Laboratories ask us for an oven that dries heat-sensitive or oxygen-sensitive samples under vacuum. We want a benchtop vacuum drying oven that works with the customer's own pump and nitrogen supply.

1. Quantity: 1,000 a year, at a works cost of no more than €1,300 each.
2. Capacity: at least 45 litres, with at least 1.0 m² of tray area for layers up to 8 mm deep. It must carry 25 kg of product, evenly spread.
3. Temperature: settable from 40 to 180 °C and held within 2 K at the control point. Empty trays must reach 180 °C within two hours.
4. Vacuum: 2 mbar or less with a pump of 2 litres a second. With the pump shut off, the pressure may rise by no more than 15 mbar an hour.
5. Connections, at the rear: a KF25 flange for the pump, and a nitrogen hose of 10 mm bore at up to 0.3 bar. If nitrogen is left on, the chamber may not exceed 30 mbar above atmosphere.
6. Supply: 230 V from a 10 A socket. IEC 61010-1 and 61010-2-010 apply. A failed control must not let the oven overheat without limit.
7. Bench space with the door shut, rear ports included but not hoses and cables: 800 mm wide, 650 mm deep, 650 mm high. Mass no more than 90 kg.
8. One person must be able to pull it forward to clean behind it. Standing for use with its door open, it must not tip at a 10° tilt.
9. Users must see the samples during a run, and must not be able to touch hot surfaces while the door is shut. Closing must take one hand and no more than 30 N.
10. Inside surfaces must withstand water and ethanol vapour and wiping with alcohol. No paint or zinc inside.
11. Duty: one run each working day for ten years.

---

**What the atmosphere does to a 45-litre box**

Full vacuum is the main load. I choose a chamber 415 wide, 345 high and 370 mm deep, about 53 litres. The atmosphere presses on its mouth with 0.415 × 0.345 × 101,300 = 14.5 kN. Ten years of daily runs are about 2,500 cycles, so strength and stiffness matter more than fatigue.

A round chamber would carry vacuum in a thin wall. But the smallest useful stack, ten trays 323 wide and 239 high, needs a circle 402 across. Some 39% of that section is dead space, and flat heaters don't fit its wall. I take the box.

Even if held along all four edges, a bare 3 mm roof would see about 0.35 × 0.101 × 370² / 3² = 540 MPa. Plain 7 mm plate would come down to 100 MPa, but adds about 17 kg, which takes most or all of the mass margin. So the wall stays 3 mm and gets two welded hoops, channels 40 wide and 30 high. Between them 124 mm of wall is free: 0.101 × 124² / (2 × 3²) = 86 MPa. The hoops' legs follow the chamber's corners to the mitre, so a hoop is deepest where it bends most. Two more channels stiffen the back.

The material is stainless 304, because vapour and alcohol rule out coated steel.

**Where the cool parts live**

Controls, valves and pipes could lie under the chamber. That would raise the chamber and the heavy door by at least the 90 mm of the controller's face. The oven would grow from 574 to over 650 mm high, and tipping with the door open already calls for arms under the base. The bench allows 800 mm of width, so they go into a bay on the left, behind a column 142 wide. A sheet partition separates it from the insulated chamber.

The chamber rests on two strips of glass-polyester laminate, 5 mm thick, and clears the front frame's opening by 3 mm. Glass-fibre blanket lies round it, 25 mm between the hoops and another 15 mm over mats and hoops.

**A window that seals itself**

A pane fixed rigidly in the door would make hinges and latch set the gasket's squeeze. Instead the glass floats on four rods. Four springs, squeezed 9.5 mm at 5 N/mm, give 190 N in all and press the gasket's lip down by 2 mm. Vacuum then draws the glass 3 mm further, onto a thicker pad. It has 4 mm of travel, so the door carries none of the 14.5 kN as long as the pad gives less than 3 mm; its set in the heat is to be tested.

The glass is toughened and 15 mm thick: 0.376 × 0.101 × 348² / 15² = 20 MPa, about a sixth of its strength. At 12 mm it would be 32 MPa, a safety factor under my limit of 4.

The springs also relieve nitrogen. Spread over the area inside the lip, 190 N / 0.158 m² is 12 mbar. The lip follows the glass as it moves out, and at about 15 mbar, with the springs 2 mm shorter, they part.

A 4 mm polycarbonate pane behind the door's window keeps hands off the hot glass from the front.

**Closing with one hand**

A bronze cam with a 20° ramp catches the keeper with the door about 7 mm out and draws it home in a quarter turn. The latch takes 98 N of the spring force. At 22 mm radius, with friction, that is 1.2 N·m, or 10 N at the end of the 119 mm handle.

**Heat, and what happens when control fails**

Eight mica plates, two each on roof, floor and both sides, lie in one series string: 230 / (8 × 4.7) = 6.1 A, or 1,400 W. None can heat unless the watched plate heats too. The price is that one broken plate stops the oven.

That plate carries a sensor for an inner control loop, the bulb of a manual-reset cut-out (320 °C, +0 −15) and a 360 °C thermal fuse. A second sensor springs a shoe against the underside of the fifth tray, so that tray must be in place and loaded like the others.

Ten trays of 1 mm aluminium, anodised black, 407 × 310 with 10 mm lips, lie at 25.4 pitch on rails. Each carries 2.5 kg at about 20 MPa.

**Lines for pump, nitrogen and air**

The pump line is tube 12 × 1. A 6 × 1 tube, with 4 mm bore instead of 10, would pass only 1/39 as much at a few millibars. The narrowest places are the 8 mm bores of the valve seat and the tube fittings. Nitrogen and gauge lines use 6 × 1. The gauge has its own stub, so it reads with both valves shut.

Two bought bellows valves, which I allow €130 each, would take a fifth of the cost aim. I use one turned valve design twice instead, with an O-ring on the plug and another on the stem.

**What a thousand a year pays for**

Press tools for the cabinet, which I put at €150,000, would add €50 to each oven over three years. Most cabinet, door and chamber parts are therefore laser cut and folded, with spot welds and powder coat on the cabinet and TIG welds on the chamber. That asks for bends in an order the press brake can reach: on column and door the return lips are folded first. The chamber's sides are one rolled strip with a single seam, and its rim is milled flat after welding.

The rear cover and port panel are punched, with ribs and louvres formed in the same machine. Small parts needed in thousands, the shelf rails and heater braces, are stamped. Valves, vent and ports are turned from bar; gasket, knobs and keys are compression moulded; the controller's case is injection moulded.

**Bought parts**

Glass, heaters, gauge, tube fittings, relay, cut-out, fuse, sensors, mains inlet, breaker, switch, hinge bushes and levelling castors are catalogue items or made to a supplier's standard.

**Building it**

1. Weld and coat the cabinet with its arms; fit the castors.
2. Weld the chamber with its racks, mill the rim, then fit probe, heaters and blankets.
3. Slide the chamber in from behind and bolt it from below.
4. Fit the pipes, then the column with gauge, valves and controller.
5. Fit electrics, port panel, back mats, rear cover and side panel.
6. Fit gasket, trays and keeper; build and hang the door, screw on the screen beside its hinges, and set the keeper.

**Check against the brief**

1. Cost: not costed; a priced parts list and work plan must show the €1,300. Folded sheet, hand-worked valves and latch, and one valve used twice serve it.
2. Capacity: met. 53 litres, 1.25 m² of tray and 9 mm inside the lips; the trays are meant for 3 kg each. The 25 kg put 2.5 kg on each, at about 20 MPa; 5052 yields at about 75 MPa at 200 °C.
3. Temperature: to be tested. The range is 35 to 200 °C; the hold within 2 K has yet to be measured. Warming 23 kg of steel, 4 kg of trays and 6.6 kg of glass takes about 3 MJ, or 45 minutes with losses. The middle tray depends on contact through the rails: with bare trays I estimate 55 to 200 minutes to 200 °C, which may miss two hours. So the trays are anodised black, and also pass heat to each other by radiation. Their warming time must be worked out before release, and a run with empty trays must confirm it. Anodising adds a process for ten trays to the cost.
4. Vacuum and pressure rise: to be tested.
5. Connections: met, KF25 and a barb for 10 mm hose. Overpressure: about 15 mbar calculated at lift-off, to be tested with full flow.
6. Supply: met, 6.1 A. Standards: to be tested. With the relay stuck on, I estimate that the walls reach up to 330 °C before the cut-out opens, which is to be tested; samples would be lost. Ethanol vapour ignites at about 363 °C, so the hottest wall must first be calculated, and a lower cut-out chosen if it comes near.
7. Space: met, 712 wide over the screw heads, 642 deep from the arms' tips to the pump flange, 574 high. Mass: 71 to 81 kg estimated, to be weighed.
8. Moving: to be tested. With its pads wound up it rolls on four castors, but the rear pads' thumbwheels lie about 360 mm behind the cabinet's front and are easy to reach only from the side. The buyer must say whether a side stays free; if not, these pads need a drive from the front. Tipping: to be tested. The castors lie inside the cabinet's footprint. On them alone, with the door open, I estimate that the oven would tip at 10 to 12° on the levelling pads, or under 60 to 75 N on the door's edge, and at about 3.4° on its wheels. So two arms of 8 mm plate, welded under the base, reach 195 mm forward beneath the door. Their feet hang 4 mm over the bench on the pads and 3 mm on the wheels, and catch the oven when it has rocked by about 1°. They bear 222 mm ahead of the pads: to the pads' 38 N·m they add 71 × 9.81 × 0.222 = 155 N·m. At 412 mm that holds about 470 N on the edge of a door that stands straight out, and bends the right arm at about 105 MPa. I estimate that the oven then tips only beyond 25°. With the door swung out to the side about 200 N would tip it, so nobody may lean on it there. This hazard stays open: the door needs a stop short of that position, which isn't in the model yet. When the oven is pulled forward, the feet may pass the bench's edge and catch nothing, so it may only be rolled with the door latched.
9. View: open. The front of each tray shows through a window of 374 × 320; the tray above hides the rest. I have to ask the buyer whether that is enough; more would take a wider pitch. Hot surfaces: to be tested. The guard covers the window, but the door's sides end 37 mm off the cabinet. Through such a gap fingers would reach the glass's clamps 26 mm in at top and bottom, and the glass itself 56 mm in on the right. So the door's top and bottom flanges run 27 mm further back, and an angle screwed on beside the hinges does the same: 37 − 27 leaves 10 mm, too little for a test finger of 12 mm. On the left, the column leaves 6 mm. The narrower gap also lets less cooling air past the door; the temperature of guard, door and cabinet is to be tested. Closing: to be tested; 10 N calculated, perhaps 20 N with seal friction.
10. Inside surfaces: met with 304 and 316, bare and anodised aluminium, glass, silicone, FKM and copper sealing rings. The metal inside the bought gauge is still to be confirmed.
11. Duty: to be tested. The hoops' corners run at an estimated 90 MPa, with a local peak near 120. At 250 °C 304 yields at about 120 MPa, so that peak needs a fatigue calculation for hot walls.

design.py (build123d, millimetres) builds the pieces and their assembly, and ends with product, the parts list, where each made piece names the folder of its shop programs. Its other words: bodies: what moves as one, the first standing still; joins: how the copies of a body hold; joints: a tree, each at 0 in the pose drawn; after: joints that move first; stops: copies that meet at the end of a range; couples: gears, screws, belts and cables; springs: their two ends; cables: drawn only; order: each copy with the way it comes from, and how far; show: about six seconds of the product at work; along: threaded on before the wire is fixed; carries: the load of its use; yearly: how many are made in a year; spec: the ratings, loads, sizes and flows of such a product; tools: tool points with their payload; harnesses: wires and cables with their ends, holds and runs, cut to length; tolerances: datums, sizes and fits that matter, by piece. Part 1 of 6:

FILE: design.py
"""Benchtop vacuum drying oven, 53 litres, 230 V, 1400 W.

x runs from the cabinet's left side to the right, y from the cabinet's front face to the rear, z up from the bench.
"""

import math

from build123d import *


# Standard parts, by thread
PITCH = {3: 0.5, 4: 0.7, 5: 0.8, 6: 1, 8: 1.25, 10: 1.5}  # ISO 261, coarse
TAP_DRILL = {3: 2.5, 4: 3.3, 5: 4.2, 6: 5, 10: 8.5}
CLEARANCE = {2.2: 2.4, 3: 3.4, 4: 4.5, 5: 5.5, 6: 6.6, 10: 11}  # ISO 273
WIDE_CLEARANCE = {3: 4, 3.5: 4.5, 4: 5, 5: 6, 6: 7}  # where a folded piece is set true before its screws are tightened
CLINCH = {3: (6.3, 4.2, 1.5), 4: (7.9, 5.4, 2), 6: (11, 8.7, 4)}  # body, hole in the sheet, height
NUTS = {3: (5.5, 2.4), 4: (7, 3.2), 5: (8, 4.7), 6: (10, 5.2), 8: (13, 6.8)}  # across flats, height
THIN_NUTS = {4: (7, 2.2), 10: (16, 5), 12: (14, 2), 16: (19, 2.5), 22: (27, 5)}
PANEL_PITCH = {12: 1, 16: 1, 22: 1.5}  # the fine threads of panel nuts
WASHERS = {4: (4.3, 9, 0.8), 6: (6.4, 12, 1.6), 8: (8.4, 16, 1.6)}  # ISO 7089: bore, outside, thickness
LOCK_WASHERS = {3: (3.2, 6, 0.4), 3.5: (3.7, 7, 0.5), 4: (4.3, 8, 0.5)}  # DIN 6797 A

# Cabinet
WIDTH, DEPTH, HEIGHT = 710, 415, 500
BASE_Z = 68  # underside, on the castors
MID_Z, TOP_Z = BASE_Z + HEIGHT / 2, BASE_Z + HEIGHT
SKIN_T, FRAME_T, BASE_T, BACKING_T = 1, 1.5, 1.5, 2  # sheet thicknesses
FRAME_W, FRAME_H = WIDTH - 2 * SKIN_T, HEIGHT - SKIN_T - BASE_T
FRAME_Z = BASE_Z + BASE_T + FRAME_H / 2
FRAME_SIDE, FRAME_FLANGE, REAR_RIM = 42, 20, 17  # the frames' flanges, and the rim round the rear opening
REAR_Y = DEPTH - SKIN_T  # where port panel and rear cover seat
BASE_FLANGE = 34  # also the side panel's lower ledge
BEARER_W, BEARER_H, BEARER_L, BEARER_PITCH = 50, 20, REAR_Y - 2 * FRAME_T, 300  # two channels carry the chamber from frame to frame
PARTITION_X, PARTITION_L, PARTITION_T, PARTITION_FLANGE = 145, 410, 1, 18
GROMMET_Y, GROMMET_ZS, GROMMET_HOLE = 372, (420, MID_Z, 165, 356), 12  # for the leads of heaters, thermal fuse and probes, and the cut-out's capillary
REAR_SCREW, REAR_SCREW_PILOT, REAR_SCREW_EDGE, REAR_SCREW_END, REAR_SCREW_PITCH = (3.5, 9.5), 2.8, 10.5, 24, 180
SOCKET_HOLE, BEARER_SLOT = 22, 11  # a socket reaches the chamber's bolts through the base; their slots set the rim square
CHAMBER_GAP, STUB_GAP = 3, 3  # air between the hot chamber and the cabinet's sheets
CORNER_GAP, HOLE_PLAY = 0.2, 0.15  # between the flanges of a folded corner; round a piece that goes through a sheet

# Side panel
PANEL_W, PANEL_H, PANEL_GAP = 363, 448, 2
PANEL_SCREW_PITCH, PANEL_SCREW_Z = 347, 535
SLOT_L, SLOT_H, SLOT_R = 32, 6, 5
SLOT_PITCH, SLOT_COUNT, SLOT_Z = (77, 19.7), (4, 4), 478.5
HOOK_W, HOOK_LEG, HOOK_TONGUE, HOOK_ANGLE, HOOK_PITCH = 40, 22, 12, 35, 220
HOOK_Z = BASE_Z + BASE_FLANGE + BASE_T / math.tan(math.radians(HOOK_ANGLE))  # the tongues bear on the base's flange with the screw holes in line
LEDGE_L, LEDGE_W = 324, 26  # behind the panel's upper edge

# Rear: the port panel stays on with its pipes and wires; the cover behind the chamber carries nothing
REAR_W, REAR_H, REAR_CORNER, REAR_SEAM, PORT_PANEL_W, COVER_T = FRAME_W - 1, FRAME_H - 1, 3, 1, 150, 0.6
REAR_COVER_W = REAR_W - PORT_PANEL_W - REAR_SEAM
PORT_PANEL_X, REAR_COVER_X = (WIDTH - REAR_W + PORT_PANEL_W) / 2, (WIDTH + REAR_W - REAR_COVER_W) / 2
SEAM_POST_X, SEAM_POST_LEGS, SEAM_POST_L = 172, (34, 10), 458  # an angle stiffens the port panel's free edge, and takes the cover's screws
LOUVRE_L, LOUVRE_W, LOUVRE_H, LOUVRE_PITCH, LOUVRE_COUNT, LOUVRE_Z = 80, 12, 5, 20, 5, 190  # air for the service bay
SWAGE_L, SWAGE_W, SWAGE_H, SWAGE_R, SWAGE_PITCH, SWAGE_COUNT = 460, 10, 2.4, 4, 120, 4  # the flat tops of its stiffening ribs

# Castors
CASTOR_INSET_X, CASTOR_INSET_Y = 65, 52.5
CASTOR_PLATE, CASTOR_PLATE_T, CASTOR_HOLES = 55, 4, 42
CASTOR_BACKING, CASTOR_BACKING_SHIFT = (96, 60), 10  # it reaches out to the base's flange
CASTOR_D, CASTOR_DROP, CASTOR_LIFT = 46, 54, 8
WHEEL_D, WHEEL_W, WHEEL_TRAIL, WHEEL_DROP, AXLE_D = 34, 28, 35, 50, 6
FORK_W, FORK_DROP, FORK_ARM_H, CHEEK_W = 38, 30, 14, 20
THUMBWHEEL_DROP, THUMBWHEEL_T = 36, 9
FOOT_PAD_D, FOOT_PAD_H = 35, 16
FOOT_THREAD, FOOT_L = 10, 50
FOOT_PITCH = PITCH[FOOT_THREAD]

# Arms under the base catch the oven when someone leans on its open door
ARM_PITCH, ARM_T, ARM_REACH, ARM_TAIL = 400, 8, 195, 410  # they lie under partition and bearer, clear of the castors' swing
ARM_DIP, ARM_END, ARM_FOOT, ARM_GAP, ARM_R = 12, 20, 30, 4, 8  # ARM_DIP: room for the door; ARM_GAP: from foot to bench, 1 less on the wheels

# Control column
COLUMN_W, COLUMN_D = 142, 62
COLUMN_X, FRONT_Y = COLUMN_W / 2, -COLUMN_D
COLUMN_LIP, COLUMN_SCREWS = 26, (90, 468)  # screwed on from behind
BAY_OPENING = (122, 444)  # in the front frame, behind the column
GAUGE_Z, GAUGE_BEZEL, GAUGE_PROUD, GAUGE_FACE = 493, 67, 5, 58
DIAL_Z, DIAL_T, SCALE_R, SCALE_START, SCALE_SWEEP, DIAL_SCREW_D = 1.5, 0.6, 19.5, -45, 270, 3.6
PSI_SWEEP = SCALE_SWEEP * 14 / 14.5  # the inner scale runs to 14 psi
GAUGE_WINDOW, GAUGE_WINDOW_T, GAUGE_WINDOW_Z, POINTER_Z, POINTER_T = 60, 1.2, 3.5, 2.7, 0.5
GAUGE_CASE, GAUGE_DEPTH, GAUGE_SQUARE, GAUGE_STEM, GAUGE_STUDS, GAUGE_STUD_L = 61, 24, 32, 43, 44, 38.5
GAUGE_CLAMP_L, GAUGE_CLAMP_W, GAUGE_CLAMP_D, GAUGE_CLAMP_HOLE = 72, 30, 27.5, 21
SWITCH_Z, SWITCH_RIM, SWITCH_CUT, SWITCH_TILT = 262, (41, 30, 4.5), (30.2, 22.2), 8
VALVE_Z, VALVE_PITCH = 194, 80
GAS_X, VACUUM_X = COLUMN_X - VALVE_PITCH / 2, COLUMN_X + VALVE_PITCH / 2
VENT_X, VENT_Z = VACUUM_X, 445

# Controller, about the middle of its face
CONTROLLER_Z, BEZEL_W, BEZEL_H, BEZEL_T = 366, 92, 90, 1.5
FASCIA_RIM, FASCIA_T, DISPLAY_T, INLAY_PLAY = 1.5, 0.3, 0.8, 0.2
MEASURED_WINDOW, SET_WINDOW = (0, 23.5, 68, 23), (10, 2, 48, 15)  # x, y, width, height
LAMP_COUNT, LAMP_PITCH, LAMP_Y, LAMP_D = 10, 7, -11.5, 2
KEY_COUNT, KEY_PITCH, KEY_Y, KEY_L, KEY_W, KEY_TRAVEL = 4, 20, -27.5, 15.5, 10.5, 0.25
CASE_W, CASE_H, CASE_D, CASE_R, CASE_WALL, CASE_SIDE, CASE_DRAFT = 86, 84, 12, 3, 1.5, 1.3, 0.6
CASE_FILLET, CASE_PLAY, WINDOW_LEDGE = 0.4, 0.4, 1  # at the roots of skirt and bosses; round it in the column; under a window
BOARD_BOSS, STRAP_BOSS, BOSS_WALL = (4.6, 1.8, 6.5), (6.2, 2.4, 8.5), 1.1  # outside, screw hole and its length
KEY_PROUD, KEY_PLAY = 0.8, 0.3
KEY_BRIM, KEY_BRIM_GAP, KEY_STEM_D, KEY_STEM_L, KEY_STRETCH = 1, 0.4, 6, 2.5, 0.3
CASE_FLOOR = BEZEL_T - FASCIA_T - CASE_WALL
KEY_Z = CASE_FLOOR - KEY_BRIM_GAP
BOARD_T, DISPLAY_BOARD, DISPLAY_BOARD_D = 1.6, (80, 78), 9.5
DISPLAY_BOARD_HOLES = [(-37, 36), (37, 36), (-KEY_PITCH, -36), (KEY_PITCH, -36)]  # the lower two lie between the keys
LIGHT_TUBE_D, LIGHT_TUBE_L, LIGHT_PIPE_L, LIGHT_PIPE_GRIP = 4.2, 7.5, 9.5, 0.08  # a light pipe in a tube of the case ends 0.5 over each lamp
LENS_D, LENS_H, LIGHT_PIPE_RIBS = 2.6, 0.7, 2.5  # its frosted head; the ribs under it grip in a straight seat
STRAP_Y, STRAP_SCREWS, STRAP_BOSS_L, STRAP_L, STRAP_W, STRAP_D, BOARD_NOTCH = -8, 79, 26, 124, 18, 28, 8

# Door
DOOR_GAP, DOOR_D, DOOR_T = 6, 25, 1.5
DOOR_W = WIDTH - COLUMN_W - DOOR_GAP
DOOR_X = WIDTH - DOOR_W / 2  # the middle of door, window and chamber
DOOR_LIP = 12
DOOR_END_D = 52  # the top and bottom flanges run back to 10 off the cabinet, and keep fingers off the hot glass
SCREEN_LEGS, SCREEN_L, SCREEN_SCREW_X, SCREEN_SCREW_PITCH = (10, DOOR_END_D - DOOR_D), 492, 5.5, 200  # an angle does the same beside the hinges
WINDOW_W, WINDOW_H, WINDOW_R = 374, 320, 20
LABEL_W, LABEL_H, LABEL_T, LABEL_PITCH, LABEL_X, LABEL_Z = 46, 17.5, 0.2, 51, 424.5, 490.5
GUARD_W, GUARD_H, GUARD_T, GUARD_R = 400, 408, 4, 8
GUARD_SEAL_T, GUARD_SEAL_SQUEEZE, GUARD_SEAL_W = 3, 1, 6
GUARD_FRAME_W, GUARD_FRAME_H, GUARD_STUD_PITCH, GUARD_SPACER = 430, 450, 414, (5.3, 10, 5)
GUARD_FRAME_D = GUARD_SEAL_T - GUARD_SEAL_SQUEEZE + GUARD_T + SKIN_T
GLASS_W, GLASS_H, GLASS_T, GLASS_R, GLASS_Y = 450, 390, 15, 15, -25  # GLASS_Y is the sealing face
GLASS_GIVE, GLASS_FLOAT = 3, 4  # into the door, and out to the rods' nuts: 15 mbar of gas lifts it off the lip, vacuum draws it out by 3
LINER_T, LINER_LAP, LINER_PINCH, CARRIER_T, CARRIER_L, CARRIER_REACH = 1.5, 11, 0.45, 1.5, 410, 27.5  # a pane 0.5 under its thickness is still clamped
GLASS_ROOM = 3  # over the pane: the upper carrier is set to the rods before it is clamped, whatever the pane's height
CARRIER_SCREWS, CARRIER_SCREW_PITCH = 4, 100
ROD_PITCH, ROD_D, ROD_GUIDE, ROD_FOOT, ROD_HOLE, ROD_SLOT = (380, 422), 10, 8, 4, 8.5, 10.5
ROD_HEX, ROD_THREAD, ROD_TIP = 17, 6, 11
DOOR_STUD, ROD_TAPPED, ROD_RECESS = (5, 12), 13, (7, 2)  # a rod's foot is recessed for its stud's flange
ROD_EDGE = (ROD_PITCH[1] - GLASS_H - GLASS_ROOM) / 2  # from a liner's floor to the rods
DOOR_INSIDE_Y = FRONT_Y + DOOR_T
SPRING_Y = DOOR_INSIDE_Y + GUARD_FRAME_D + ROD_FOOT
ROD_NUT_Y = GLASS_Y + 2 * CARRIER_T + GLASS_FLOAT
SPRING_D, SPRING_WIRE, SPRING_COILS, SPRING_FREE = 14, 1.6, 6, 34  # 5 N/mm, 48 N each as fitted
SPRING_FITTED = GLASS_Y - SPRING_Y

# Hinges
PIVOT_X, PIVOT_Y = 695, -52
HINGE_X, HINGE_W, HINGE_T, HINGE_R = 677, 54, 4, 5
HINGE_LEG, HINGE_BOLT_DROP, HINGE_BOLT_PITCH = 45, 32, 28
HINGE_BOLT, HINGE_BACKING = (6, 12), (50, 30, 6)  # the bolts go into a tapped plate behind the front frame
PIN_D, PIN_L, BUSH_D, BUSH_L, BUSH_FLANGE, DOOR_END_PLAY = 10, 16, 12, 15, 1, 0.5
HINGE_BLOCK, BUSH_HOLE = (24, 20, 16), 12.5
PIN_SCREW, PIN_SCREW_SINK = (5, 12), 11.2  # ISO 10642
PIN_SCREW_HOLE = CLEARANCE[PIN_SCREW[0]]
UPPER_HINGE_Z = TOP_Z + BUSH_FLANGE + DOOR_END_PLAY + HINGE_T
LOWER_HINGE_Z = BASE_Z - BUSH_FLANGE - HINGE_T

# Handle and latch
HANDLE_X, HANDLE_D, HANDLE_WALL, HANDLE_BEND = 178, 16, 2, 18
HANDLE_REACH, HANDLE_L, HANDLE_TIP = 60, 119, 22
ROSE_D, ROSE_T, ROSE_NECK, ROSE_BLEND = 52, 12, 17.5, 10
ROSE_SPIGOT, ROSE_SPIGOT_L, ROSE_SCREW, ROSE_SCREW_R, ROSE_TAPPED, LATCH_PLATE_T, LATCH_PLATE_SHIFT = 30, 36, (4, 10), 21, 7, 3, 2
SPINDLE_D, SPINDLE_FLATS, SPINDLE_BUSH_D, SPINDLE_BUSH_L = 12, 9, 16, 12
SPINDLE_THREAD, SPINDLE_THREAD_L, SPINDLE_SPIGOT_L, PLUG_L = 8, 12.5, 10, 5.5
HANDLE_SPIGOT, WAVE_WASHER = HANDLE_D - 2 * HANDLE_WALL - 0.1, (12.2, 18)  # spindle and plug slip into the tube
COLLAR_Z, COLLAR_T, WAVE_WASHER_H, PLUG_HEAD = ROSE_T, ROSE_BLEND + 0.5, 0.8, 1.5
COLLAR_RING_ZS, COLLAR_GROOVE = (14.6, 18.6), (2.7, 12.8)  # two O-rings, squeezed 20%, hold the handle where it is left; width and root
ROSE_BORE, ROSE_LEAD_IN = 13, (0.3, 1)  # between the bushes' shoulders; the O-rings' lead-in
SPINDLE_BUSH_ZS = (COLLAR_Z - SPINDLE_BUSH_L, -ROSE_SPIGOT_L)
HANDLE_ROUTE = [(0, 0, COLLAR_Z + COLLAR_T), (0, 0, HANDLE_REACH), (0, -HANDLE_L, HANDLE_REACH), (0, -HANDLE_L, HANDLE_TIP + PLUG_HEAD)]
CAM_T, CAM_HUB_R, CAM_R, CAM_SECTOR, CAM_CREST, CAM_SLOPE = 10, 16, 26, (25, 105), 75, 20  # it catches 7 out, before the springs bear
RAMP_R, DRIVE_PLAY = CAM_HUB_R + 3, 0.1  # where the ramp begins; the cam's play on the spindle
CAM_Y = FRONT_Y + ROSE_SPIGOT_L + WAVE_WASHER_H
STOP_PIN_R, STOP_PIN_SEAT, LATCH_TURN = 11.5, 12, 90
KEEPER_Z, KEEPER_HEAD, KEEPER_HEAD_T, KEEPER_L, KEEPER_NECK, KEEPER_SLOT = MID_Z + 32, 22, 5, 37, 13, (2, 1.5)
KEEPER_THREAD, KEEPER_BACKING, LATCH_PLATE = 10, (30, 60, 10), (50, 90)  # the plates spread the latch's pull
RUNNING_PLAY, TAP_ROOM = 0.05, 2.5  # off a running shaft; drilled beyond a blind thread

# Chamber
CHAMBER_W, CHAMBER_D, CHAMBER_H, CHAMBER_R = 415, 370, 345, 25
WALL, RIM_Y, RIM_R = 3, -17, 1  # the rim is milled flat and its edges rounded after welding
OUTER_W, OUTER_H = CHAMBER_W + 2 * WALL, CHAMBER_H + 2 * WALL
BACK_Y = RIM_Y + CHAMBER_D + WALL  # the back wall's outside
RIB_W, RIB_H, RIB_T, RIB_YS, BACK_RIB_PITCH = 40, 30, 1.5, (45, 209), 116  # two hoops and two rear bars
SLING_HOLE, SLING_PITCH = 18, 350  # in the rear bars, for lifting hooks
SLIDE_W, SLIDE_L, SLIDE_T, SLIDE_Y = 40, 390, 5, 215  # the chamber slides in on two heat-insulating strips
SLIDE_SCREW, SLIDE_SCREW_YS, SLIDE_SINK, SLIDE_SCREW_SUNK = (3, 8), (100, 390), 7.7, 0.5  # the heads lie under the sliding face
BEARER_Z = BASE_Z + BASE_T + BEARER_H
CHAMBER_FOOT_Z = BEARER_Z + SLIDE_T
CHAMBER_FOOT_H = MID_Z - OUTER_H / 2 - RIB_H - CHAMBER_FOOT_Z
GASKET_IN, GASKET_OUT, GASKET_SKIRT, GASKET_PAD, GASKET_LIP = 2.5, 10, 2, 7, 10  # the springs press the lip down by 2; 14.5 kN of vacuum squeezes the pad by 2
GASKET_PINCH, GASKET_LEAD_IN, GASKET_EDGE = 0.3, (0.3, 1.5), 1.2  # on each side of the rim; at the groove's mouth; the inner leg's thin end
GASKET_GROOVE, GASKET_FOOT, GASKET_FOOT_T = 14.5, 17, 5.2  # the groove's depth; a foot, cooler than the rim, lies on the front frame
RETAINER_L, RETAINER_T, RETAINER_STEP, RETAINER_SCREW_PITCH = 340, 0.8, 5, 145  # four stepped strips hold that foot when heat lengthens the gasket
RETAINER_LIP, RETAINER_WEB, RETAINER_HOLE, RETAINER_HEEL = 11, 17.5, 27.5, 33  # outward from the chamber's inside, as the gasket's sizes

# Shelves and racks
SHELF_COUNT, SHELF_PITCH, SHELF_Z, SHELF_Y = 10, 25.4, 214, 32
SHELF_W, SHELF_LIP = 407, 10
SHELF_D, SHELF_T = 310, 1
UPRIGHT_W, UPRIGHT_L, UPRIGHT_T, FRONT_UPRIGHT_Y = 30, 294, 1.5, 52
STOP_LEG = 12  # the rear upright stops the shelves
RAIL_W, RAIL_H, RAIL_T, RAIL_L = 16, 10, 1, 306
HOLD_DOWN_GAP = 2.4  # one more pair of rails keeps the top shelf from tipping

# The shelf probe: its sheath is set 2 high, and springs a shoe against the middle shelf's underside with 0.5 N
SHEATH_D, SHEATH_L, SHEATH_HEX, SHEATH_HEX_H, SHEATH_POT_D, SHEATH_POT_H = 3, 200, 14, 6, 6, 12
SHOE_W, SHOE_L, SHOE_T, SHOE_RAMP, SHOE_NOSE = 16, 45, 6, 16, 1.5  # a shelf that slides in rides up the ramp
SHOE_BORE, SHOE_BORE_L, SHOE_SCREW, SHOE_SCREW_Y = 3.05, 25, (3, 6), -5
PROBE_BOSS_D, PROBE_BOSS_L, PROBE_BOSS_SPIGOT, PROBE_BOSS_BORE = 18, 18, 12, 4

# Heaters and insulation
HEATER_L, HEATER_W, HEATER_T, HEATER_PITCH = 292, 116, 4, 164  # on each wall, one before the rear hoop and one behind it
POST_PITCH, POST_D, POST_L, POST_BUSH_D, POST_BUSH_H = 262, 4, 13, 12, 2.5
POST_LUG_Z = HEATER_T + POST_BUSH_H + THIN_NUTS[POST_D][1]
POST_SPRING = (4.3, 9, 1, 1.2)  # DIN 6796: bore, outside, thickness, and height as pressed from 1.3 by 1.5 kN
SENSOR_PITCH, SENSOR_STUD = 38, (3, 6)  # a probe, the thermal fuse and the cut-out's bulb sit on the back of the left rear heater
FUSE_D, FUSE_H, SENSOR_HOLES, FUSE_TAB_Z, SENSOR_FLANGE = 15, 13, 24, 11, 1
BULB_D, BULB_L, CAPILLARY_D = 4, 60, 1.5
CLIP_L, CLIP_W, CLIP_T, CLIP_SLOPE, CLIP_PINCH = 34, 24, 0.5, 45, 0.2  # a spring saddle presses the bulb on the heater
PROBE_D, PROBE_L, PROBE_RING, PROBE_REACH, PROBE_Z = 4.5, 18, 8, 25, GROMMET_ZS[2]
DIMPLE_D, DIMPLE_H = 3, 1.2  # two on each heater, in holes of the braces
BRACE_L, BRACE_W, BRACE_T, BRACE_PITCH, BRACE_STUD = 184, 20, 2, 140, (5, 10)
BRACE_CROWN, BRACE_SLOPE, BRACE_SET = 44, 60, 3  # BRACE_SET: degrees by which its feet spring
BRACE_SPAN = BRACE_CROWN + 2 * (RIB_H - HEATER_T) / math.tan(math.radians(BRACE_SLOPE))
MAT_T, WRAP_T, RIM_MAT_T, MAT_PLAY, MAT_LAP = 25, 15, 10, 2, 5  # soft mats lie between the ribs, and a second layer goes over them
MAT_W, LAGGING_T, LAGGING_Y = HEATER_PITCH - RIB_W, RIB_H + WRAP_T, RIB_YS[0] - RIB_W / 2 - RIM_MAT_T
SENSOR_WINDOW, LEAD_HOLE, LEAD_HOLE_Z, LEAD_WAY = (112, 108), 16, 482, 40
BAND_YS, BAND_W, BAND_T = (95, 325), 12, 0.3

# Valves, along the stem from the body's front face
VALVE_HEX, VALVE_L, VALVE_BORE, SEAT_D, SEAT_Z, SIDE_PORT_Z = 36, 66, 14, 8, -42, -34
VALVE_TAIL, SEAT_MOUTH, SEAT_ANGLE = (30, 16), 9, 60  # the round end passes the front frame; a cone leads the O-ring into the seat
BONNET_HEX, BONNET_FLANGE, BONNET_THREAD, BONNET_PITCH, BONNET_THREAD_L, NOSE_D, NOSE_L = 27, 4, 20, 1.5, 9, 16, 7
STEM_THREAD, STEM_PITCH, STEM_TURNS, STEM_THREAD_END, STEM_D, STEM_FLAT, STEM_FLAT_L, O_RING_Z = 10, 1.5, 5, 8, 8, 3.3, 13, -23.5
BACK_SEAT_Z = -BONNET_THREAD_L - STEM_TURNS * STEM_PITCH
PISTON_Z, STEM_NECK, SEAT_PLUG_D, SEAT_PLUG_L = -27.5, 11, 7.8, 5  # the plug runs clear in the seat
SEAT_RING_Z, SEAT_GROOVE = SEAT_Z - 3, (2, 5.7)  # its O-ring is squeezed 23%; the groove's width and root
VALVE_BACKING_L, VALVE_BACKING_LEGS, VALVE_BACKING_GAP = 124, (45, 20), 0.3
VALVE_INSET = SKIN_T + BACKING_T + BONNET_FLANGE  # from the column's face to the body
VALVE_Y = FRONT_Y + VALVE_INSET
BONNET_TAPPED, BONNET_SOCKET, O_RING_GROOVE, THREAD_RELIEF = 10.5, 13, (2.7, 10.9), (3, 1.15)  # the groove's width and root; a relief's width and depth
NOSE_WASHER = (NOSE_D, 22, 0.5)  # DIN 988; it keeps the panel nut off the paint
INSERT_D, INSERT_L, STEM_IN_KNOB, KNOB_RECESS, KNOB_RECESS_D = 16, 16, 15, 7, 24
SET_SCREW, SET_SCREW_Z = (4, 8), 7
SET_SCREW_HOLE = CLEARANCE[SET_SCREW[0]]

# Valve knobs and vent
KNOB_GAP, KNOB_L, KNOB_FOOT, KNOB_D, KNOB_LOBES, FLUTE_R, FLUTE_DEPTH = 3, 28, 29, 38, 6, 5.5, 3.5
VENT_NUT_D, VENT_NUT_T, CAP_D, CAP_L = 21, 3, 16, 19
VENT_HEX, VENT_L, VENT_SIDE_Z, VENT_THREAD, VENT_PITCH, VENT_BORE = 27, 33, -13, 12, 0.75, 5
NOZZLE_D, NOZZLE_L, AIR_HOLE, CAP_HOLE, AIR_HOLE_Z, BEAD_Z, BEAD_H, CAP_STRETCH = 10, 19, 2, 2.5, 14, 8, 0.4, 0.3
VENT_DRILLED = VENT_L + AIR_HOLE_Z + 1.5
BEAD = [(0, BEAD_Z - 1), (BEAD_H, BEAD_Z - 0.6), (BEAD_H, BEAD_Z), (0, BEAD_Z + 1.5)]  # over the nozzle: steep behind, a lead-in before

# Pipes and ports
G_QUARTER, G_EIGHTH = (13.157, 1.337, 11.8), (9.728, 0.907, 8.8)  # ISO 228: major diameter, pitch, tap drill
RING_QUARTER, RING_EIGHTH = (14, 18, 1.5), (10, 14, 1)  # DIN 7603: bore, outside, thickness
BIG_TUBE, SMALL_TUBE, TUBE_WALL, TUBE_BEND = 12, 6, 1, 2  # the bends' radius in diameters
TUBE_SEAT, CONNECTOR_THREAD_L, CONNECTOR_SEAT = 10, 10, 18  # a tube ends TUBE_SEAT from a fitting's shoulder or corner
TUBE_SOCKETS = {SMALL_TUBE: (15, 14), BIG_TUBE: (22, 22)}  # depth, and the nut's flats; a tube runs straight for 21 or 31 from its end
STUD_ENDS = {G_EIGHTH: 8, G_QUARTER: 12}  # ISO 1179: the length of a fitting's thread
PORT_DEPTHS = {G_EIGHTH: (9, 13), G_QUARTER: (13, 17)}  # tapped, and drilled
SIDE_PORT_DEPTHS = (18.5, 21)  # a valve's side port is tapped right through into its bore
STUB_Y, PORT_Z, WELD_PLAY = 395, 108, 0.05
VACUUM_STUB, GAS_STUB, GAUGE_STUB = (340, VALVE_Z), (520, 474), (340, VENT_Z)  # x, z in the back wall
STUB_TUBES = [(VACUUM_STUB, BIG_TUBE), (GAS_STUB, SMALL_TUBE), (GAUGE_STUB, SMALL_TUBE)]
PORT_THREAD_L, PUMP_PORT_THREAD, GAS_PORT_THREAD = 10, 22, NOSE_D
PORT_COLLAR_D, PORT_COLLAR_T, PORT_FLATS = 34, 6, 30
PORT_BACKING, PORT_BACKING_SHIFT = (116, 40), 6  # it takes the hoses' pull, and clears the rear frame's rim
GAS_PORT_HEX, GAS_PORT_BORE, GAS_PORT_L, BARB_ROOT, BARB_D, BARB_LAND, BARB_ZS = 22, 6, 32, 9.8, 11.2, 2, (11, 18, 25)
KF_D, KF_RECESS, KF_RECESS_DEPTH, KF_RIM, KF_TAPER, KF_NECK, KF_BORE, KF_REACH = 40, 26.2, 2.5, 3, 15, 28, 24, 32  # ISO 2861 KF25
FUNNEL_ZS = (8, 12)  # where the pump port widens from the fitting's bore to the flange's

# Electrics
PLATE_Y, PLATE_Z, PLATE_SIZE, PLATE_T, PLATE_SCREWS = 190, 320, (260, 190), 1.5, (240, 170)
PLATE_STANDOFF_D, PLATE_STANDOFF_L = 7.1, 10
SUPPLY_BOARD, SUPPLY_BOARD_HOLES, SUPPLY_BOARD_AT, STANDOFF_H = (100, 60), (90, 50), (62, -42), 8
SINK_AT, SINK_L, SINK_W, SINK_H, SINK_BASE, SINK_FOOT, SINK_SCREWS = (70, 45), 80, 50, 28, 6, 3, (60, 62)
FIN_T, FIN_H, FIN_PITCH, FIN_COUNT, SINK_SCREW = 1.6, 26, 9.4, 4, (4, 8)
RELAY_SIZE, RELAY_BASE, RELAY_SCREWS, RELAY_TERMINALS, RELAY_TERMINAL_Z = (60, 45, 23), 3, 47.6, (48.6, 25.4), 15
BLOCK_AT, BLOCK_SIZE, BLOCK_WAYS, BLOCK_PITCH, BLOCK_SCREWS, BLOCK_FLOOR, BLOCK_ENTRY_Z = (-55, 35), (98, 22, 18), 8, 12, 48, 6, 7
INLET_Z, INLET_CUT, INLET_SCREWS, INLET_D, INLET_PINS = 262, (27.5, 20), 40, 16, [(-7, -2), (7, -2), (0, 2)]  # IEC 60320 C14: live, neutral, earth
BREAKER_Z, BREAKER_THREAD, BREAKER_NECK, BREAKER_D, BREAKER_TABS = 310, 12, 9, 32, 18
CUT_OUT_Z, CUT_OUT_SIZE, CUT_OUT_TABS, CAPILLARY_Z = GROMMET_ZS[3], (44, 36, 30), 20, -24  # behind the port panel, over the breaker
CUT_OUT_SCREW, CUT_OUT_SCREWS, CUT_OUT_TAPPED, RESET_BUTTON, RESET_HOLE = (4, 8), 28, 9, (7, 8), 8
SWITCH_D, SWITCH_TABS, TAB = 17, (10, 11), (0.8, 6.3, 9)  # DIN 46244 tabs
SUPPLY_EARTH, COLUMN_EARTH, FRONT_BOND, REAR_BOND, CHAMBER_BOND = (350, 220), (-45, 292), (32, 292), (365, 280), (395, 335)  # studs on the partition and the column: y, z
REAR_EARTH, CHAMBER_EARTH, EARTH_STUD = (115, 290), (250, 335), (4, 16)  # x, z; thread and length
SIDE_BOND, SIDE_EARTH, EARTH_TAB = (70, 215), (255, 125), (10, 13)  # the stud on the base: x, y; the tab on the side panel: y, z; the tab's legs

# Wiring
CONTROL_NETS, RELAY_NETS = ["+5V", "GND", "HEAT", "BUZZ"], ["+5V", "RELAY"]  # from pin 1 on
PROBE_NETS = {probe: [f"{probe.upper()}_RTD_{lead}" for lead in ("LOW", "HIGH", "FORCE")] for probe in ("heater", "shelf")}
TIE_SLOT, TIE_BRIDGE, LUG_T, STUD_FLANGE = (5, 2), 6, 0.8, 1
MAINS_TIES = [(-85, -82, 0), (-35, -82, 0), (20, -82, 0), (100, -82, 0), (-8, -25, 90)]  # on the electrics plate: x, y, the bundle's heading
HEATING_TIE = (-118, BLOCK_AT[1], 0)
PROBE_TIES = [(315, PROBE_Z, 0), (200, PROBE_Z, 0), (85, PROBE_Z, 0), (50, 215, 90), (50, 300, 90)]  # on the partition: y, z, heading

# Key switches
TACT_SWITCH_W, TACT_SWITCH_BODY_H, TACT_SWITCH_H, TACT_SWITCH_BUTTON = 6, 3.5, 9.5, 3.5
TACT_SWITCH_LEG, TACT_SWITCH_PITCH, TACT_SWITCH_SPAN = 0.7, 4.5, 9

# The latch's stop pin, ISO 8752
SPRING_PIN_D, SPRING_PIN_L, SPRING_PIN_WALL, SPRING_PIN_SLOT = 4, 18, 0.8, 0.5

UP, DOWN, LEFT, RIGHT, FRONT, BACK = (0, 0, 1), (0, 0, -1), (-1, 0, 0), (1, 0, 0), (0, -1, 0), (0, 1, 0)
ABOVE, BELOW = (Align.CENTER, Align.CENTER, Align.MIN), (Align.CENTER, Align.CENTER, Align.MAX)
CUT = Mode.SUBTRACT


def at(x, y, z, toward=UP, across=None):
    """A place whose z points toward; on a wall its x lies to the right of someone who faces it, and its y upward."""
    return Location(Plane((x, y, z), across or {BACK: LEFT, LEFT: FRONT, RIGHT: BACK}.get(toward, RIGHT), toward))


def row(middle, pitch, count=2):
    return [middle + pitch * (k - (count - 1) / 2) for k in range(count)]


def corners(pitches, middle=(0, 0)):
    return [(u, v) for v in row(middle[1], pitches[1]) for u in row(middle[0], pitches[0])]


def polar(radius, angle):
    return radius * math.cos(math.radians(angle)), radius * math.sin(math.radians(angle))


def slope(angle):
    return math.tan(math.radians(angle))


CASTORS = corners((WIDTH - 2 * CASTOR_INSET_X, DEPTH - 2 * CASTOR_INSET_Y), (WIDTH / 2, DEPTH / 2))
CASTOR_SCREWS = [hole for castor in CASTORS for hole in corners((CASTOR_HOLES, CASTOR_HOLES), castor)]
CHAMBER_FEET = [(x, y) for y in RIB_YS for x in row(DOOR_X, BEARER_PITCH)]
HINGE_BOLT_ZS = (LOWER_HINGE_Z + HINGE_BOLT_DROP, UPPER_HINGE_Z - HINGE_BOLT_DROP)
HINGE_BOLTS = [(x, z) for z in HINGE_BOLT_ZS for x in row(HINGE_X, HINGE_BOLT_PITCH)]
REAR_SCREW_XS, REAR_SCREW_ZS, EDGE_SCREW_ZS = row(WIDTH / 2, REAR_W - 2 * REAR_SCREW_EDGE), row(FRAME_Z, REAR_H - 2 * REAR_SCREW_EDGE), row(FRAME_Z, REAR_SCREW_PITCH)
PORT_PANEL_SCREWS = [(x, z) for z in REAR_SCREW_ZS for x in row(PORT_PANEL_X, PORT_PANEL_W - 2 * REAR_SCREW_END)] + [(REAR_SCREW_XS[0], z) for z in EDGE_SCREW_ZS]
COVER_SCREWS = [(x, z) for z in REAR_SCREW_ZS for x in row(REAR_COVER_X, REAR_COVER_W / 2 - REAR_SCREW_END, 3)] + [(REAR_SCREW_XS[1], z) for z in EDGE_SCREW_ZS]
SEAM_SCREWS = [(REAR_COVER_X - REAR_COVER_W / 2 + REAR_SCREW_EDGE, z) for z in EDGE_SCREW_ZS]
SLIDE_SCREWS = [(x, y) for x in row(DOOR_X, BEARER_PITCH) for y in SLIDE_SCREW_YS]
PANEL_SCREW_YS = row(DEPTH / 2, PANEL_SCREW_PITCH)
RODS = corners(ROD_PITCH, (DOOR_X, MID_Z))
SCREEN_SCREWS = [(WIDTH - DOOR_LIP + SCREEN_SCREW_X, z) for z in row(MID_Z, SCREEN_SCREW_PITCH, 3)]
GUARD_STUDS = [(x, 0) for x in row(0, GUARD_STUD_PITCH)] + [(0, y) for y in row(0, ROD_PITCH[1])]  # between the rods
SHELF_ZS = [SHELF_Z + k * SHELF_PITCH for k in range(SHELF_COUNT)]
RAIL_ZS = [z - RAIL_T for z in SHELF_ZS] + [SHELF_ZS[-1] + SHELF_LIP + HOLD_DOWN_GAP]
HEATER_YS = row(RIB_YS[1], HEATER_PITCH)
SENSOR_XS = row(0, SENSOR_PITCH, 3)  # along their heater: probe, thermal fuse, bulb
SENSOR_STUD_XS = [SENSOR_XS[0], *[x for middle in SENSOR_XS[1:] for x in row(middle, SENSOR_HOLES)]]
SHELF_PROBE_Z = SHELF_ZS[SHELF_COUNT // 2 - 1] - SHOE_T / 2
RETAINER_SCREW_XS = row(0, RETAINER_SCREW_PITCH, 3)
MOUTH_SIDES = [Rot(0, 0, 90 * k) * Pos(0, (CHAMBER_H, CHAMBER_W)[k % 2] / 2) for k in range(4)]  # about the chamber's middle, y outward
LAMP_XS = row(0, LAMP_PITCH, LAMP_COUNT)
DIAL_SCREWS = [(x, -16) for x in row(0, 9.5)] + [polar(26, turn) for turn in (90, 245, 295)]
KEY_XS = row(0, KEY_PITCH, KEY_COUNT)
INLET_TAB_ROOTS = [(x, y, -INLET_D) for x, y in INLET_PINS]
BREAKER_TAB_ROOTS = [(x, 0, -SKIN_T - BREAKER_D) for x in row(0, BREAKER_TABS)]
SWITCH_TAB_ROOTS = [(x, y, -SWITCH_D) for x, y in corners(SWITCH_TABS, (SWITCH_TABS[0] / 2, 0))]
CUT_OUT_TAB_ROOTS = [(x, 0, -CUT_OUT_SIZE[2]) for x in row(0, CUT_OUT_TABS)]
FUSE_TAB_ROOTS = [(0, y, FUSE_TAB_Z) for y in row(0, FUSE_D)]

# Centre lines of the pipes, corner to corner
VALVE_TUBE_Y = VALVE_Y + VALVE_L + RING_QUARTER[2] + TUBE_SEAT
VALVE_TUBE_Z = VALVE_Z - VALVE_HEX / 2 - RING_QUARTER[2] - TUBE_SEAT
SIDE_PORT_Y = VALVE_Y - SIDE_PORT_Z
PORT_TUBE_Y = DEPTH - PORT_THREAD_L - TUBE_SEAT
VENT_SIDE_Y = FRONT_Y - VENT_SIDE_Z
CONNECTOR_Y = FRONT_Y + GAUGE_STEM - CONNECTOR_THREAD_L
GAUGE_LOOP_Y, GAUGE_LOOP_Z = 25, 505


def stub_route(stub, end_x):
    return [(stub[0], BACK_Y - WALL, stub[1]), (stub[0], STUB_Y, stub[1]), (end_x + TUBE_SEAT, STUB_Y, stub[1])]


def port_route(x, ring):
    return [(x, SIDE_PORT_Y, VALVE_TUBE_Z), (x, SIDE_PORT_Y, PORT_Z), (x, PORT_TUBE_Y - ring[2], PORT_Z)]


VACUUM_STUB_ROUTE, GAS_STUB_ROUTE, GAUGE_STUB_ROUTE = stub_route(VACUUM_STUB, VACUUM_X), stub_route(GAS_STUB, GAS_X), stub_route(GAUGE_STUB, VENT_X)
PUMP_PIPE_ROUTE, GAS_FEED_ROUTE = port_route(VACUUM_X, RING_QUARTER), port_route(GAS_X, RING_EIGHTH)
VACUUM_PIPE_ROUTE = [(VACUUM_X, VALVE_TUBE_Y, VALVE_Z), (VACUUM_X, STUB_Y - TUBE_SEAT, VALVE_Z)]
GAS_PIPE_ROUTE = [(GAS_X, VALVE_TUBE_Y, VALVE_Z), (GAS_X, STUB_Y, VALVE_Z), (GAS_X, STUB_Y, GAS_STUB[1] - TUBE_SEAT)]
VENT_PIPE_ROUTE = [(VENT_X, FRONT_Y + VENT_L + RING_EIGHTH[2] + TUBE_SEAT, VENT_Z), (VENT_X, STUB_Y - TUBE_SEAT, VENT_Z)]
GAUGE_PIPE_ROUTE = [
    (VENT_X, VENT_SIDE_Y, VENT_Z + VENT_HEX / 2 + RING_EIGHTH[2] + TUBE_SEAT),
    (VENT_X, VENT_SIDE_Y, GAUGE_LOOP_Z),
    (VENT_X, GAUGE_LOOP_Y, GAUGE_LOOP_Z),
    (COLUMN_X, GAUGE_LOOP_Y, GAUGE_Z),
    (COLUMN_X, CONNECTOR_Y + CONNECTOR_SEAT, GAUGE_Z),
]


# Shapes that many pieces share


def folded(points, t, r=None):
    """The section of a sheet folded along these corners of its middle plane; inside radius r, or one thickness."""
    with BuildSketch() as section:
        with BuildLine():
            FilletPolyline(*points, radius=(r or t) + t / 2)
        trace(line_width=t)
    return section.sketch


def channel(width, depth, t, lip=0):
    """A U with its back on the x axis and its legs toward -y, turned inward by lip."""
    x, y = (width - t) / 2, -t / 2
    leg = [(x, y), (x, t / 2 - depth), (width / 2 - lip, t / 2 - depth)] if lip else [(x, y), (x, -depth)]
    return folded([(-u, v) for u, v in reversed(leg)] + leg, t)


def angle(leg_x, leg_y, t, r=None):
    """An L with its outer corner at the origin."""
    return folded([(leg_x, t / 2), (t / 2, t / 2), (t / 2, leg_y)], t, r)


def pan(w, h, depth, t, lips=(0, 0), end_depth=None, closed=True):
    """A tray folded from one sheet, its outer face on z = 0 and four flanges toward -z. lips: on the sides and on the ends."""
    bend = 2 * t
    with BuildPart() as tray:
        extrude(Plane.XZ * channel(w, depth, t, lips[0]), h / 2 - bend, both=True)
        extrude(Plane.YZ * channel(h, end_depth or depth, t, lips[1]), w / 2 - bend, both=True)
        if closed:  # the flanges run on past their bends and meet at the corners
            with Locations([(x, 0, -bend) for x in row(0, w - t)]):
                Box(t, h, depth - bend - (bend if lips[0] else 0), align=BELOW)
            with Locations([(0, y, -bend) for y in row(0, h - t)]):
                Box(w - 2 * (t + CORNER_GAP), t, depth - bend - (bend if lips[1] else 0), align=BELOW)
    return tray.part


def plate(w, h, t, r=2, holes=(), d=0):
    """A flat blank on z = 0 with round corners, and holes of one size."""
    with BuildPart() as blank:
        with BuildSketch():
            RectangleRounded(w, h, r)
            if holes:
                with Locations(*holes):
                    Circle(d / 2, mode=CUT)
        extrude(amount=t)
    return blank.part


def turned(*profile):
    """The solid of revolution about z of an outline of (radius, z) points."""
    with BuildPart() as solid:
        with BuildSketch(Plane.XZ):
            Polygon(*profile, align=None)
        revolve(axis=Axis.Z)
    return solid.part


def ring(bore, outside, length):
    return turned((bore / 2, 0), (outside / 2, 0), (outside / 2, length), (bore / 2, length))


def hexagon(flats, z0, z1):
    """Hexagon bar with its flats toward y and its corners turned off at both ends."""
    r, edge = flats / 2, min(0.06 * flats, (z1 - z0) / 4)
    with BuildPart() as bar:
        with BuildSketch(Plane.XY.offset(z0)):
            RegularPolygon(r, 6, major_radius=False)
        extrude(amount=z1 - z0)
        add(turned((0, z0), (0.97 * r, z0), (1.18 * r, z0 + edge), (1.18 * r, z1 - edge), (0.97 * r, z1), (0, z1)), mode=Mode.INTERSECT)
    return bar.part


def drilled(d, depth):
    """What a twist drill takes from under z = 0."""
    return turned((0, 0), (0, -depth - 0.3 * d), (d / 2, -depth), (d / 2, 0))


def tapped(d, depth, core, core_depth):
    """A tapped hole under z = 0 with a flat floor."""
    return turned((0, 0), (0, -core_depth), (core / 2, -core_depth), (core / 2, -depth), (d / 2, -depth), (d / 2, 0))


def bent_tube(route, d, wall=TUBE_WALL, radius=None):
    """Tube along a route, with its first point at the origin."""
    points = [Vector(p) - Vector(route[0]) for p in route]
    with BuildPart() as tube:
        with BuildLine() as path:
            if len(points) > 2:
                FilletPolyline(*points, radius=radius or TUBE_BEND * d)
            else:
                Line(*points)
        with BuildSketch(Plane((0, 0, 0), z_dir=points[1])):
            Circle(d / 2)
            Circle(d / 2 - wall, mode=CUT)
        sweep(path=path.wire())
    return tube.part


def vent_slot():
    with BuildSketch() as slot:
        Rectangle(SLOT_L, SLOT_H)
        fillet(slot.vertices().group_by(Axis.Y)[0], SLOT_R)
    return slot.sketch


def tie_slots(ties):
    """Two slots leave a bridge for each cable tie."""
    with BuildSketch() as slots, Locations([Location((x, y, 0), turn) for x, y, turn in ties]), GridLocations(0, TIE_BRIDGE + TIE_SLOT[1], 1, 2):
        SlotOverall(*TIE_SLOT)
    return slots.sketch


def notched_channel(width, depth, t, length, notch):
    """A channel along y whose legs stop short of both ends."""
    with BuildPart() as sheet:
        extrude(Plane.XZ * channel(width, depth, t), length / 2, both=True)
        with Locations(*corners((width, length))):
            Box(5 * t, 2 * notch, depth, align=BELOW, mode=CUT)
    return sheet.part


# Cabinet


def make_shell():
    with BuildPart() as shell:
        extrude(Plane.XZ * channel(WIDTH, HEIGHT, SKIN_T), DEPTH / 2, both=True)
        with BuildSketch(Plane(at(-WIDTH / 2, 0, -HEIGHT / 2, LEFT))):
            RectangleRounded(PANEL_W + 2 * PANEL_GAP, PANEL_H + 2 * PANEL_GAP, 1)
        extrude(amount=-SKIN_T, mode=CUT)
    return shell.part


def make_base():
    with BuildPart() as base:
        with Locations(at(0, 0, 0, DOWN)):
            add(notched_channel(FRAME_W, BASE_FLANGE, BASE_T, REAR_Y, FRAME_SIDE + 2))
        with BuildSketch(), Locations((-WIDTH / 2, -REAR_Y / 2)):
            with Locations(*CASTOR_SCREWS):
                Circle(WIDE_CLEARANCE[6] / 2)
            with Locations(*CHAMBER_FEET):
                Circle(SOCKET_HOLE / 2)
        extrude(amount=BASE_T, mode=CUT)
    return base.part


def make_base_arm():
    """A plate on edge, welded under the base, whose underside is z = 0; y as in the oven."""
    foot_z = ARM_GAP - BASE_Z
    with BuildPart() as arm:
        with BuildSketch(Plane.YZ) as profile:
            Polygon(
                (0, 0), (0, -ARM_DIP), (-ARM_REACH, foot_z + ARM_END), (-ARM_REACH, foot_z), (ARM_FOOT - ARM_REACH, foot_z), (ARM_TAIL, -ARM_END), (ARM_TAIL, 0),
                align=None,
            )
            fillet(profile.vertices().group_by(Axis.X)[0], ARM_R)
        extrude(amount=ARM_T / 2, both=True)
    return arm.part


def make_bearer():
    with BuildPart() as bearer:
        extrude(Plane.XZ * channel(BEARER_W, BEARER_H, BASE_T), BEARER_L / 2, both=True)
        with Locations([(0, y, -BEARER_H) for y in row(0, BEARER_L)]):
            Box(BEARER_W, 2 * FRAME_FLANGE, 2 * FRAME_T, align=ABOVE, mode=CUT)  # over the frames' flanges
        with BuildSketch(), Locations((0, -REAR_Y / 2)):
            with Locations([(0, y) for y in RIB_YS]):
                SlotOverall(BEARER_SLOT, WIDE_CLEARANCE[6], rotation=90)
            with Locations([(0, y) for y in SLIDE_SCREW_YS]):
                Circle(CLINCH[SLIDE_SCREW[0]][1] / 2)
        extrude(amount=-BASE_T, mode=CUT)
    return bearer.part


def make_slide_strip():  # y as in the oven, the sliding face on z = 0
    with BuildPart() as strip:
        with Locations((0, SLIDE_Y)):
            Box(SLIDE_W, SLIDE_L, SLIDE_T, align=BELOW)
        with Locations([(0, y) for y in RIB_YS]):
            Hole(BEARER_SLOT / 2)
        with Locations([(0, y) for y in SLIDE_SCREW_YS]):
            CounterSinkHole(CLEARANCE[SLIDE_SCREW[0]] / 2, SLIDE_SINK / 2, counter_sink_angle=90)
    return strip.part


def make_front_frame():
    with BuildPart() as frame:
        add(pan(FRAME_W, FRAME_H, FRAME_SIDE, FRAME_T, end_depth=FRAME_FLANGE, closed=False))
        with BuildSketch(), Locations((-WIDTH / 2, -FRAME_Z)):
            with Locations((DOOR_X, MID_Z)):
                RectangleRounded(OUTER_W + 2 * CHAMBER_GAP, OUTER_H + 2 * CHAMBER_GAP, CHAMBER_R + WALL + CHAMBER_GAP)
            with Locations((COLUMN_X, MID_Z)):
                RectangleRounded(*BAY_OPENING, 6)
                with Locations(*corners(COLUMN_SCREWS)):
                    Circle(WIDE_CLEARANCE[4] / 2)
            with Locations(*HINGE_BOLTS):
                Circle(WIDE_CLEARANCE[HINGE_BOLT[0]] / 2)
            with Locations((HANDLE_X, KEEPER_Z)):
                Circle(CLEARANCE[KEEPER_THREAD] / 2)
            with Locations((DOOR_X, MID_Z)), Locations(*MOUTH_SIDES), Locations([(x, RETAINER_HOLE) for x in RETAINER_SCREW_XS]):
                Circle(REAR_SCREW_PILOT / 2)
        extrude(amount=-FRAME_T, mode=CUT)
        with Locations(at(-FRAME_W / 2, PANEL_SCREW_Z - FRAME_Z, -PANEL_SCREW_YS[0], LEFT)):
            Hole(CLINCH[3][1] / 2, FRAME_T)
    return frame.part

def make_rear_frame():
    with BuildPart() as frame:
        add(pan(FRAME_W, FRAME_H, FRAME_SIDE, FRAME_T, end_depth=FRAME_FLANGE, closed=False))
        with BuildSketch():
            RectangleRounded(FRAME_W - 2 * REAR_RIM, FRAME_H - 2 * REAR_RIM, 3)
            with Locations([(WIDTH / 2 - x, z - FRAME_Z) for x, z in PORT_PANEL_SCREWS + COVER_SCREWS]):
                Circle(REAR_SCREW_PILOT / 2)
        extrude(amount=-FRAME_T, mode=CUT)
        with Locations(at(FRAME_W / 2, PANEL_SCREW_Z - FRAME_Z, PANEL_SCREW_YS[1] - REAR_Y, RIGHT)):
            Hole(CLINCH[3][1] / 2, FRAME_T)
    return frame.part


def make_partition():  # x is upright
    with BuildPart() as partition:
        add(notched_channel(FRAME_H, PARTITION_FLANGE, PARTITION_T, PARTITION_L, FRAME_FLANGE))
        with BuildSketch(), Locations((-FRAME_Z, -REAR_Y / 2)):
            for (_, z), d in STUB_TUBES:
                with Locations((z, REAR_Y)):  # the stubs slide in from behind
                    SlotCenterToCenter(2 * (REAR_Y - STUB_Y), d + 2 * STUB_GAP, rotation=90)
            with Locations([(z, GROMMET_Y) for z in GROMMET_ZS]):
                Circle(GROMMET_HOLE / 2)
            with Locations(*corners(PLATE_SCREWS[::-1], (PLATE_Z, PLATE_Y))):
                Circle(PLATE_STANDOFF_D / 2)
            add(tie_slots([(z, y, 90 - turn) for y, z, turn in PROBE_TIES]))
        extrude(amount=-PARTITION_T, mode=CUT)
    return partition.part


def make_panel_ledge():
    return plate(LEDGE_L, LEDGE_W, FRAME_T)


def make_hinge_backing():
    return plate(*HINGE_BACKING, holes=[(x, 0) for x in row(0, HINGE_BOLT_PITCH)], d=HINGE_BOLT[0])


def make_keeper_backing():
    return plate(*KEEPER_BACKING, holes=[(0, 0)], d=KEEPER_THREAD)


def make_castor_backing():
    return plate(*CASTOR_BACKING, BACKING_T, holes=corners((CASTOR_HOLES, CASTOR_HOLES), (-CASTOR_BACKING_SHIFT, 0)), d=CLINCH[6][1])


def make_side_panel():
    with BuildPart() as panel:
        add(plate(PANEL_W, PANEL_H, SKIN_T, 1, [(x, PANEL_SCREW_Z - MID_Z) for x in row(0, PANEL_SCREW_PITCH)], WIDE_CLEARANCE[3]))
        with BuildSketch(), Locations((0, SLOT_Z - MID_Z)), GridLocations(*SLOT_PITCH, *SLOT_COUNT):
            add(vent_slot())
        extrude(amount=SKIN_T, mode=CUT)
    return panel.part


def make_panel_hook():
    """Its tongue wedges behind the base's flange; the origin is the outer corner of the bend."""
    knee = Vector(SKIN_T / 2, SKIN_T / 2 * slope(HOOK_ANGLE / 2))
    with BuildPart() as hook:
        extrude(folded([(SKIN_T / 2, HOOK_LEG), knee, knee + Vector(polar(HOOK_TONGUE, HOOK_ANGLE - 90))], SKIN_T), HOOK_W / 2, both=True)
    return hook.part


def port_holes():
    with BuildSketch() as holes:
        for x, d in zip(row(0, VALVE_PITCH), (GAS_PORT_THREAD, PUMP_PORT_THREAD)):
            with Locations((x, 0)):
                Circle(d / 2 + HOLE_PLAY)
    return holes.sketch


def rear_sheet(middle_x, width, t, screws):
    """About its middle, as seen from inside."""
    with BuildPart() as sheet:
        with BuildSketch() as blank:
            Rectangle(width, REAR_H)
            chamfer(blank.vertices(), REAR_CORNER)
            with Locations([(x - middle_x, z - FRAME_Z) for x, z in screws]):
                Circle(WIDE_CLEARANCE[REAR_SCREW[0]] / 2, mode=CUT)
        extrude(amount=t)
    return sheet.part


def pierced_port_panel():
    with BuildPart() as panel:
        add(rear_sheet(PORT_PANEL_X, PORT_PANEL_W, SKIN_T, PORT_PANEL_SCREWS))
        with BuildSketch(), Locations((-PORT_PANEL_X, -FRAME_Z)):
            with Locations((COLUMN_X, PORT_Z)):
                add(port_holes())
            with Locations((COLUMN_X, BREAKER_Z)):
                Circle(BREAKER_THREAD / 2 + HOLE_PLAY)
            with Locations((COLUMN_X, CUT_OUT_Z)):
                Circle(RESET_HOLE / 2)
                with GridLocations(CUT_OUT_SCREWS, 0, 2, 1):
                    Circle(CLEARANCE[CUT_OUT_SCREW[0]] / 2)
            with Locations((COLUMN_X, INLET_Z)):
                RectangleRounded(*INLET_CUT, 2)
                with GridLocations(INLET_SCREWS, 0, 2, 1):
                    Circle(CLINCH[3][1] / 2)
        extrude(amount=SKIN_T, mode=CUT)
    return panel.part
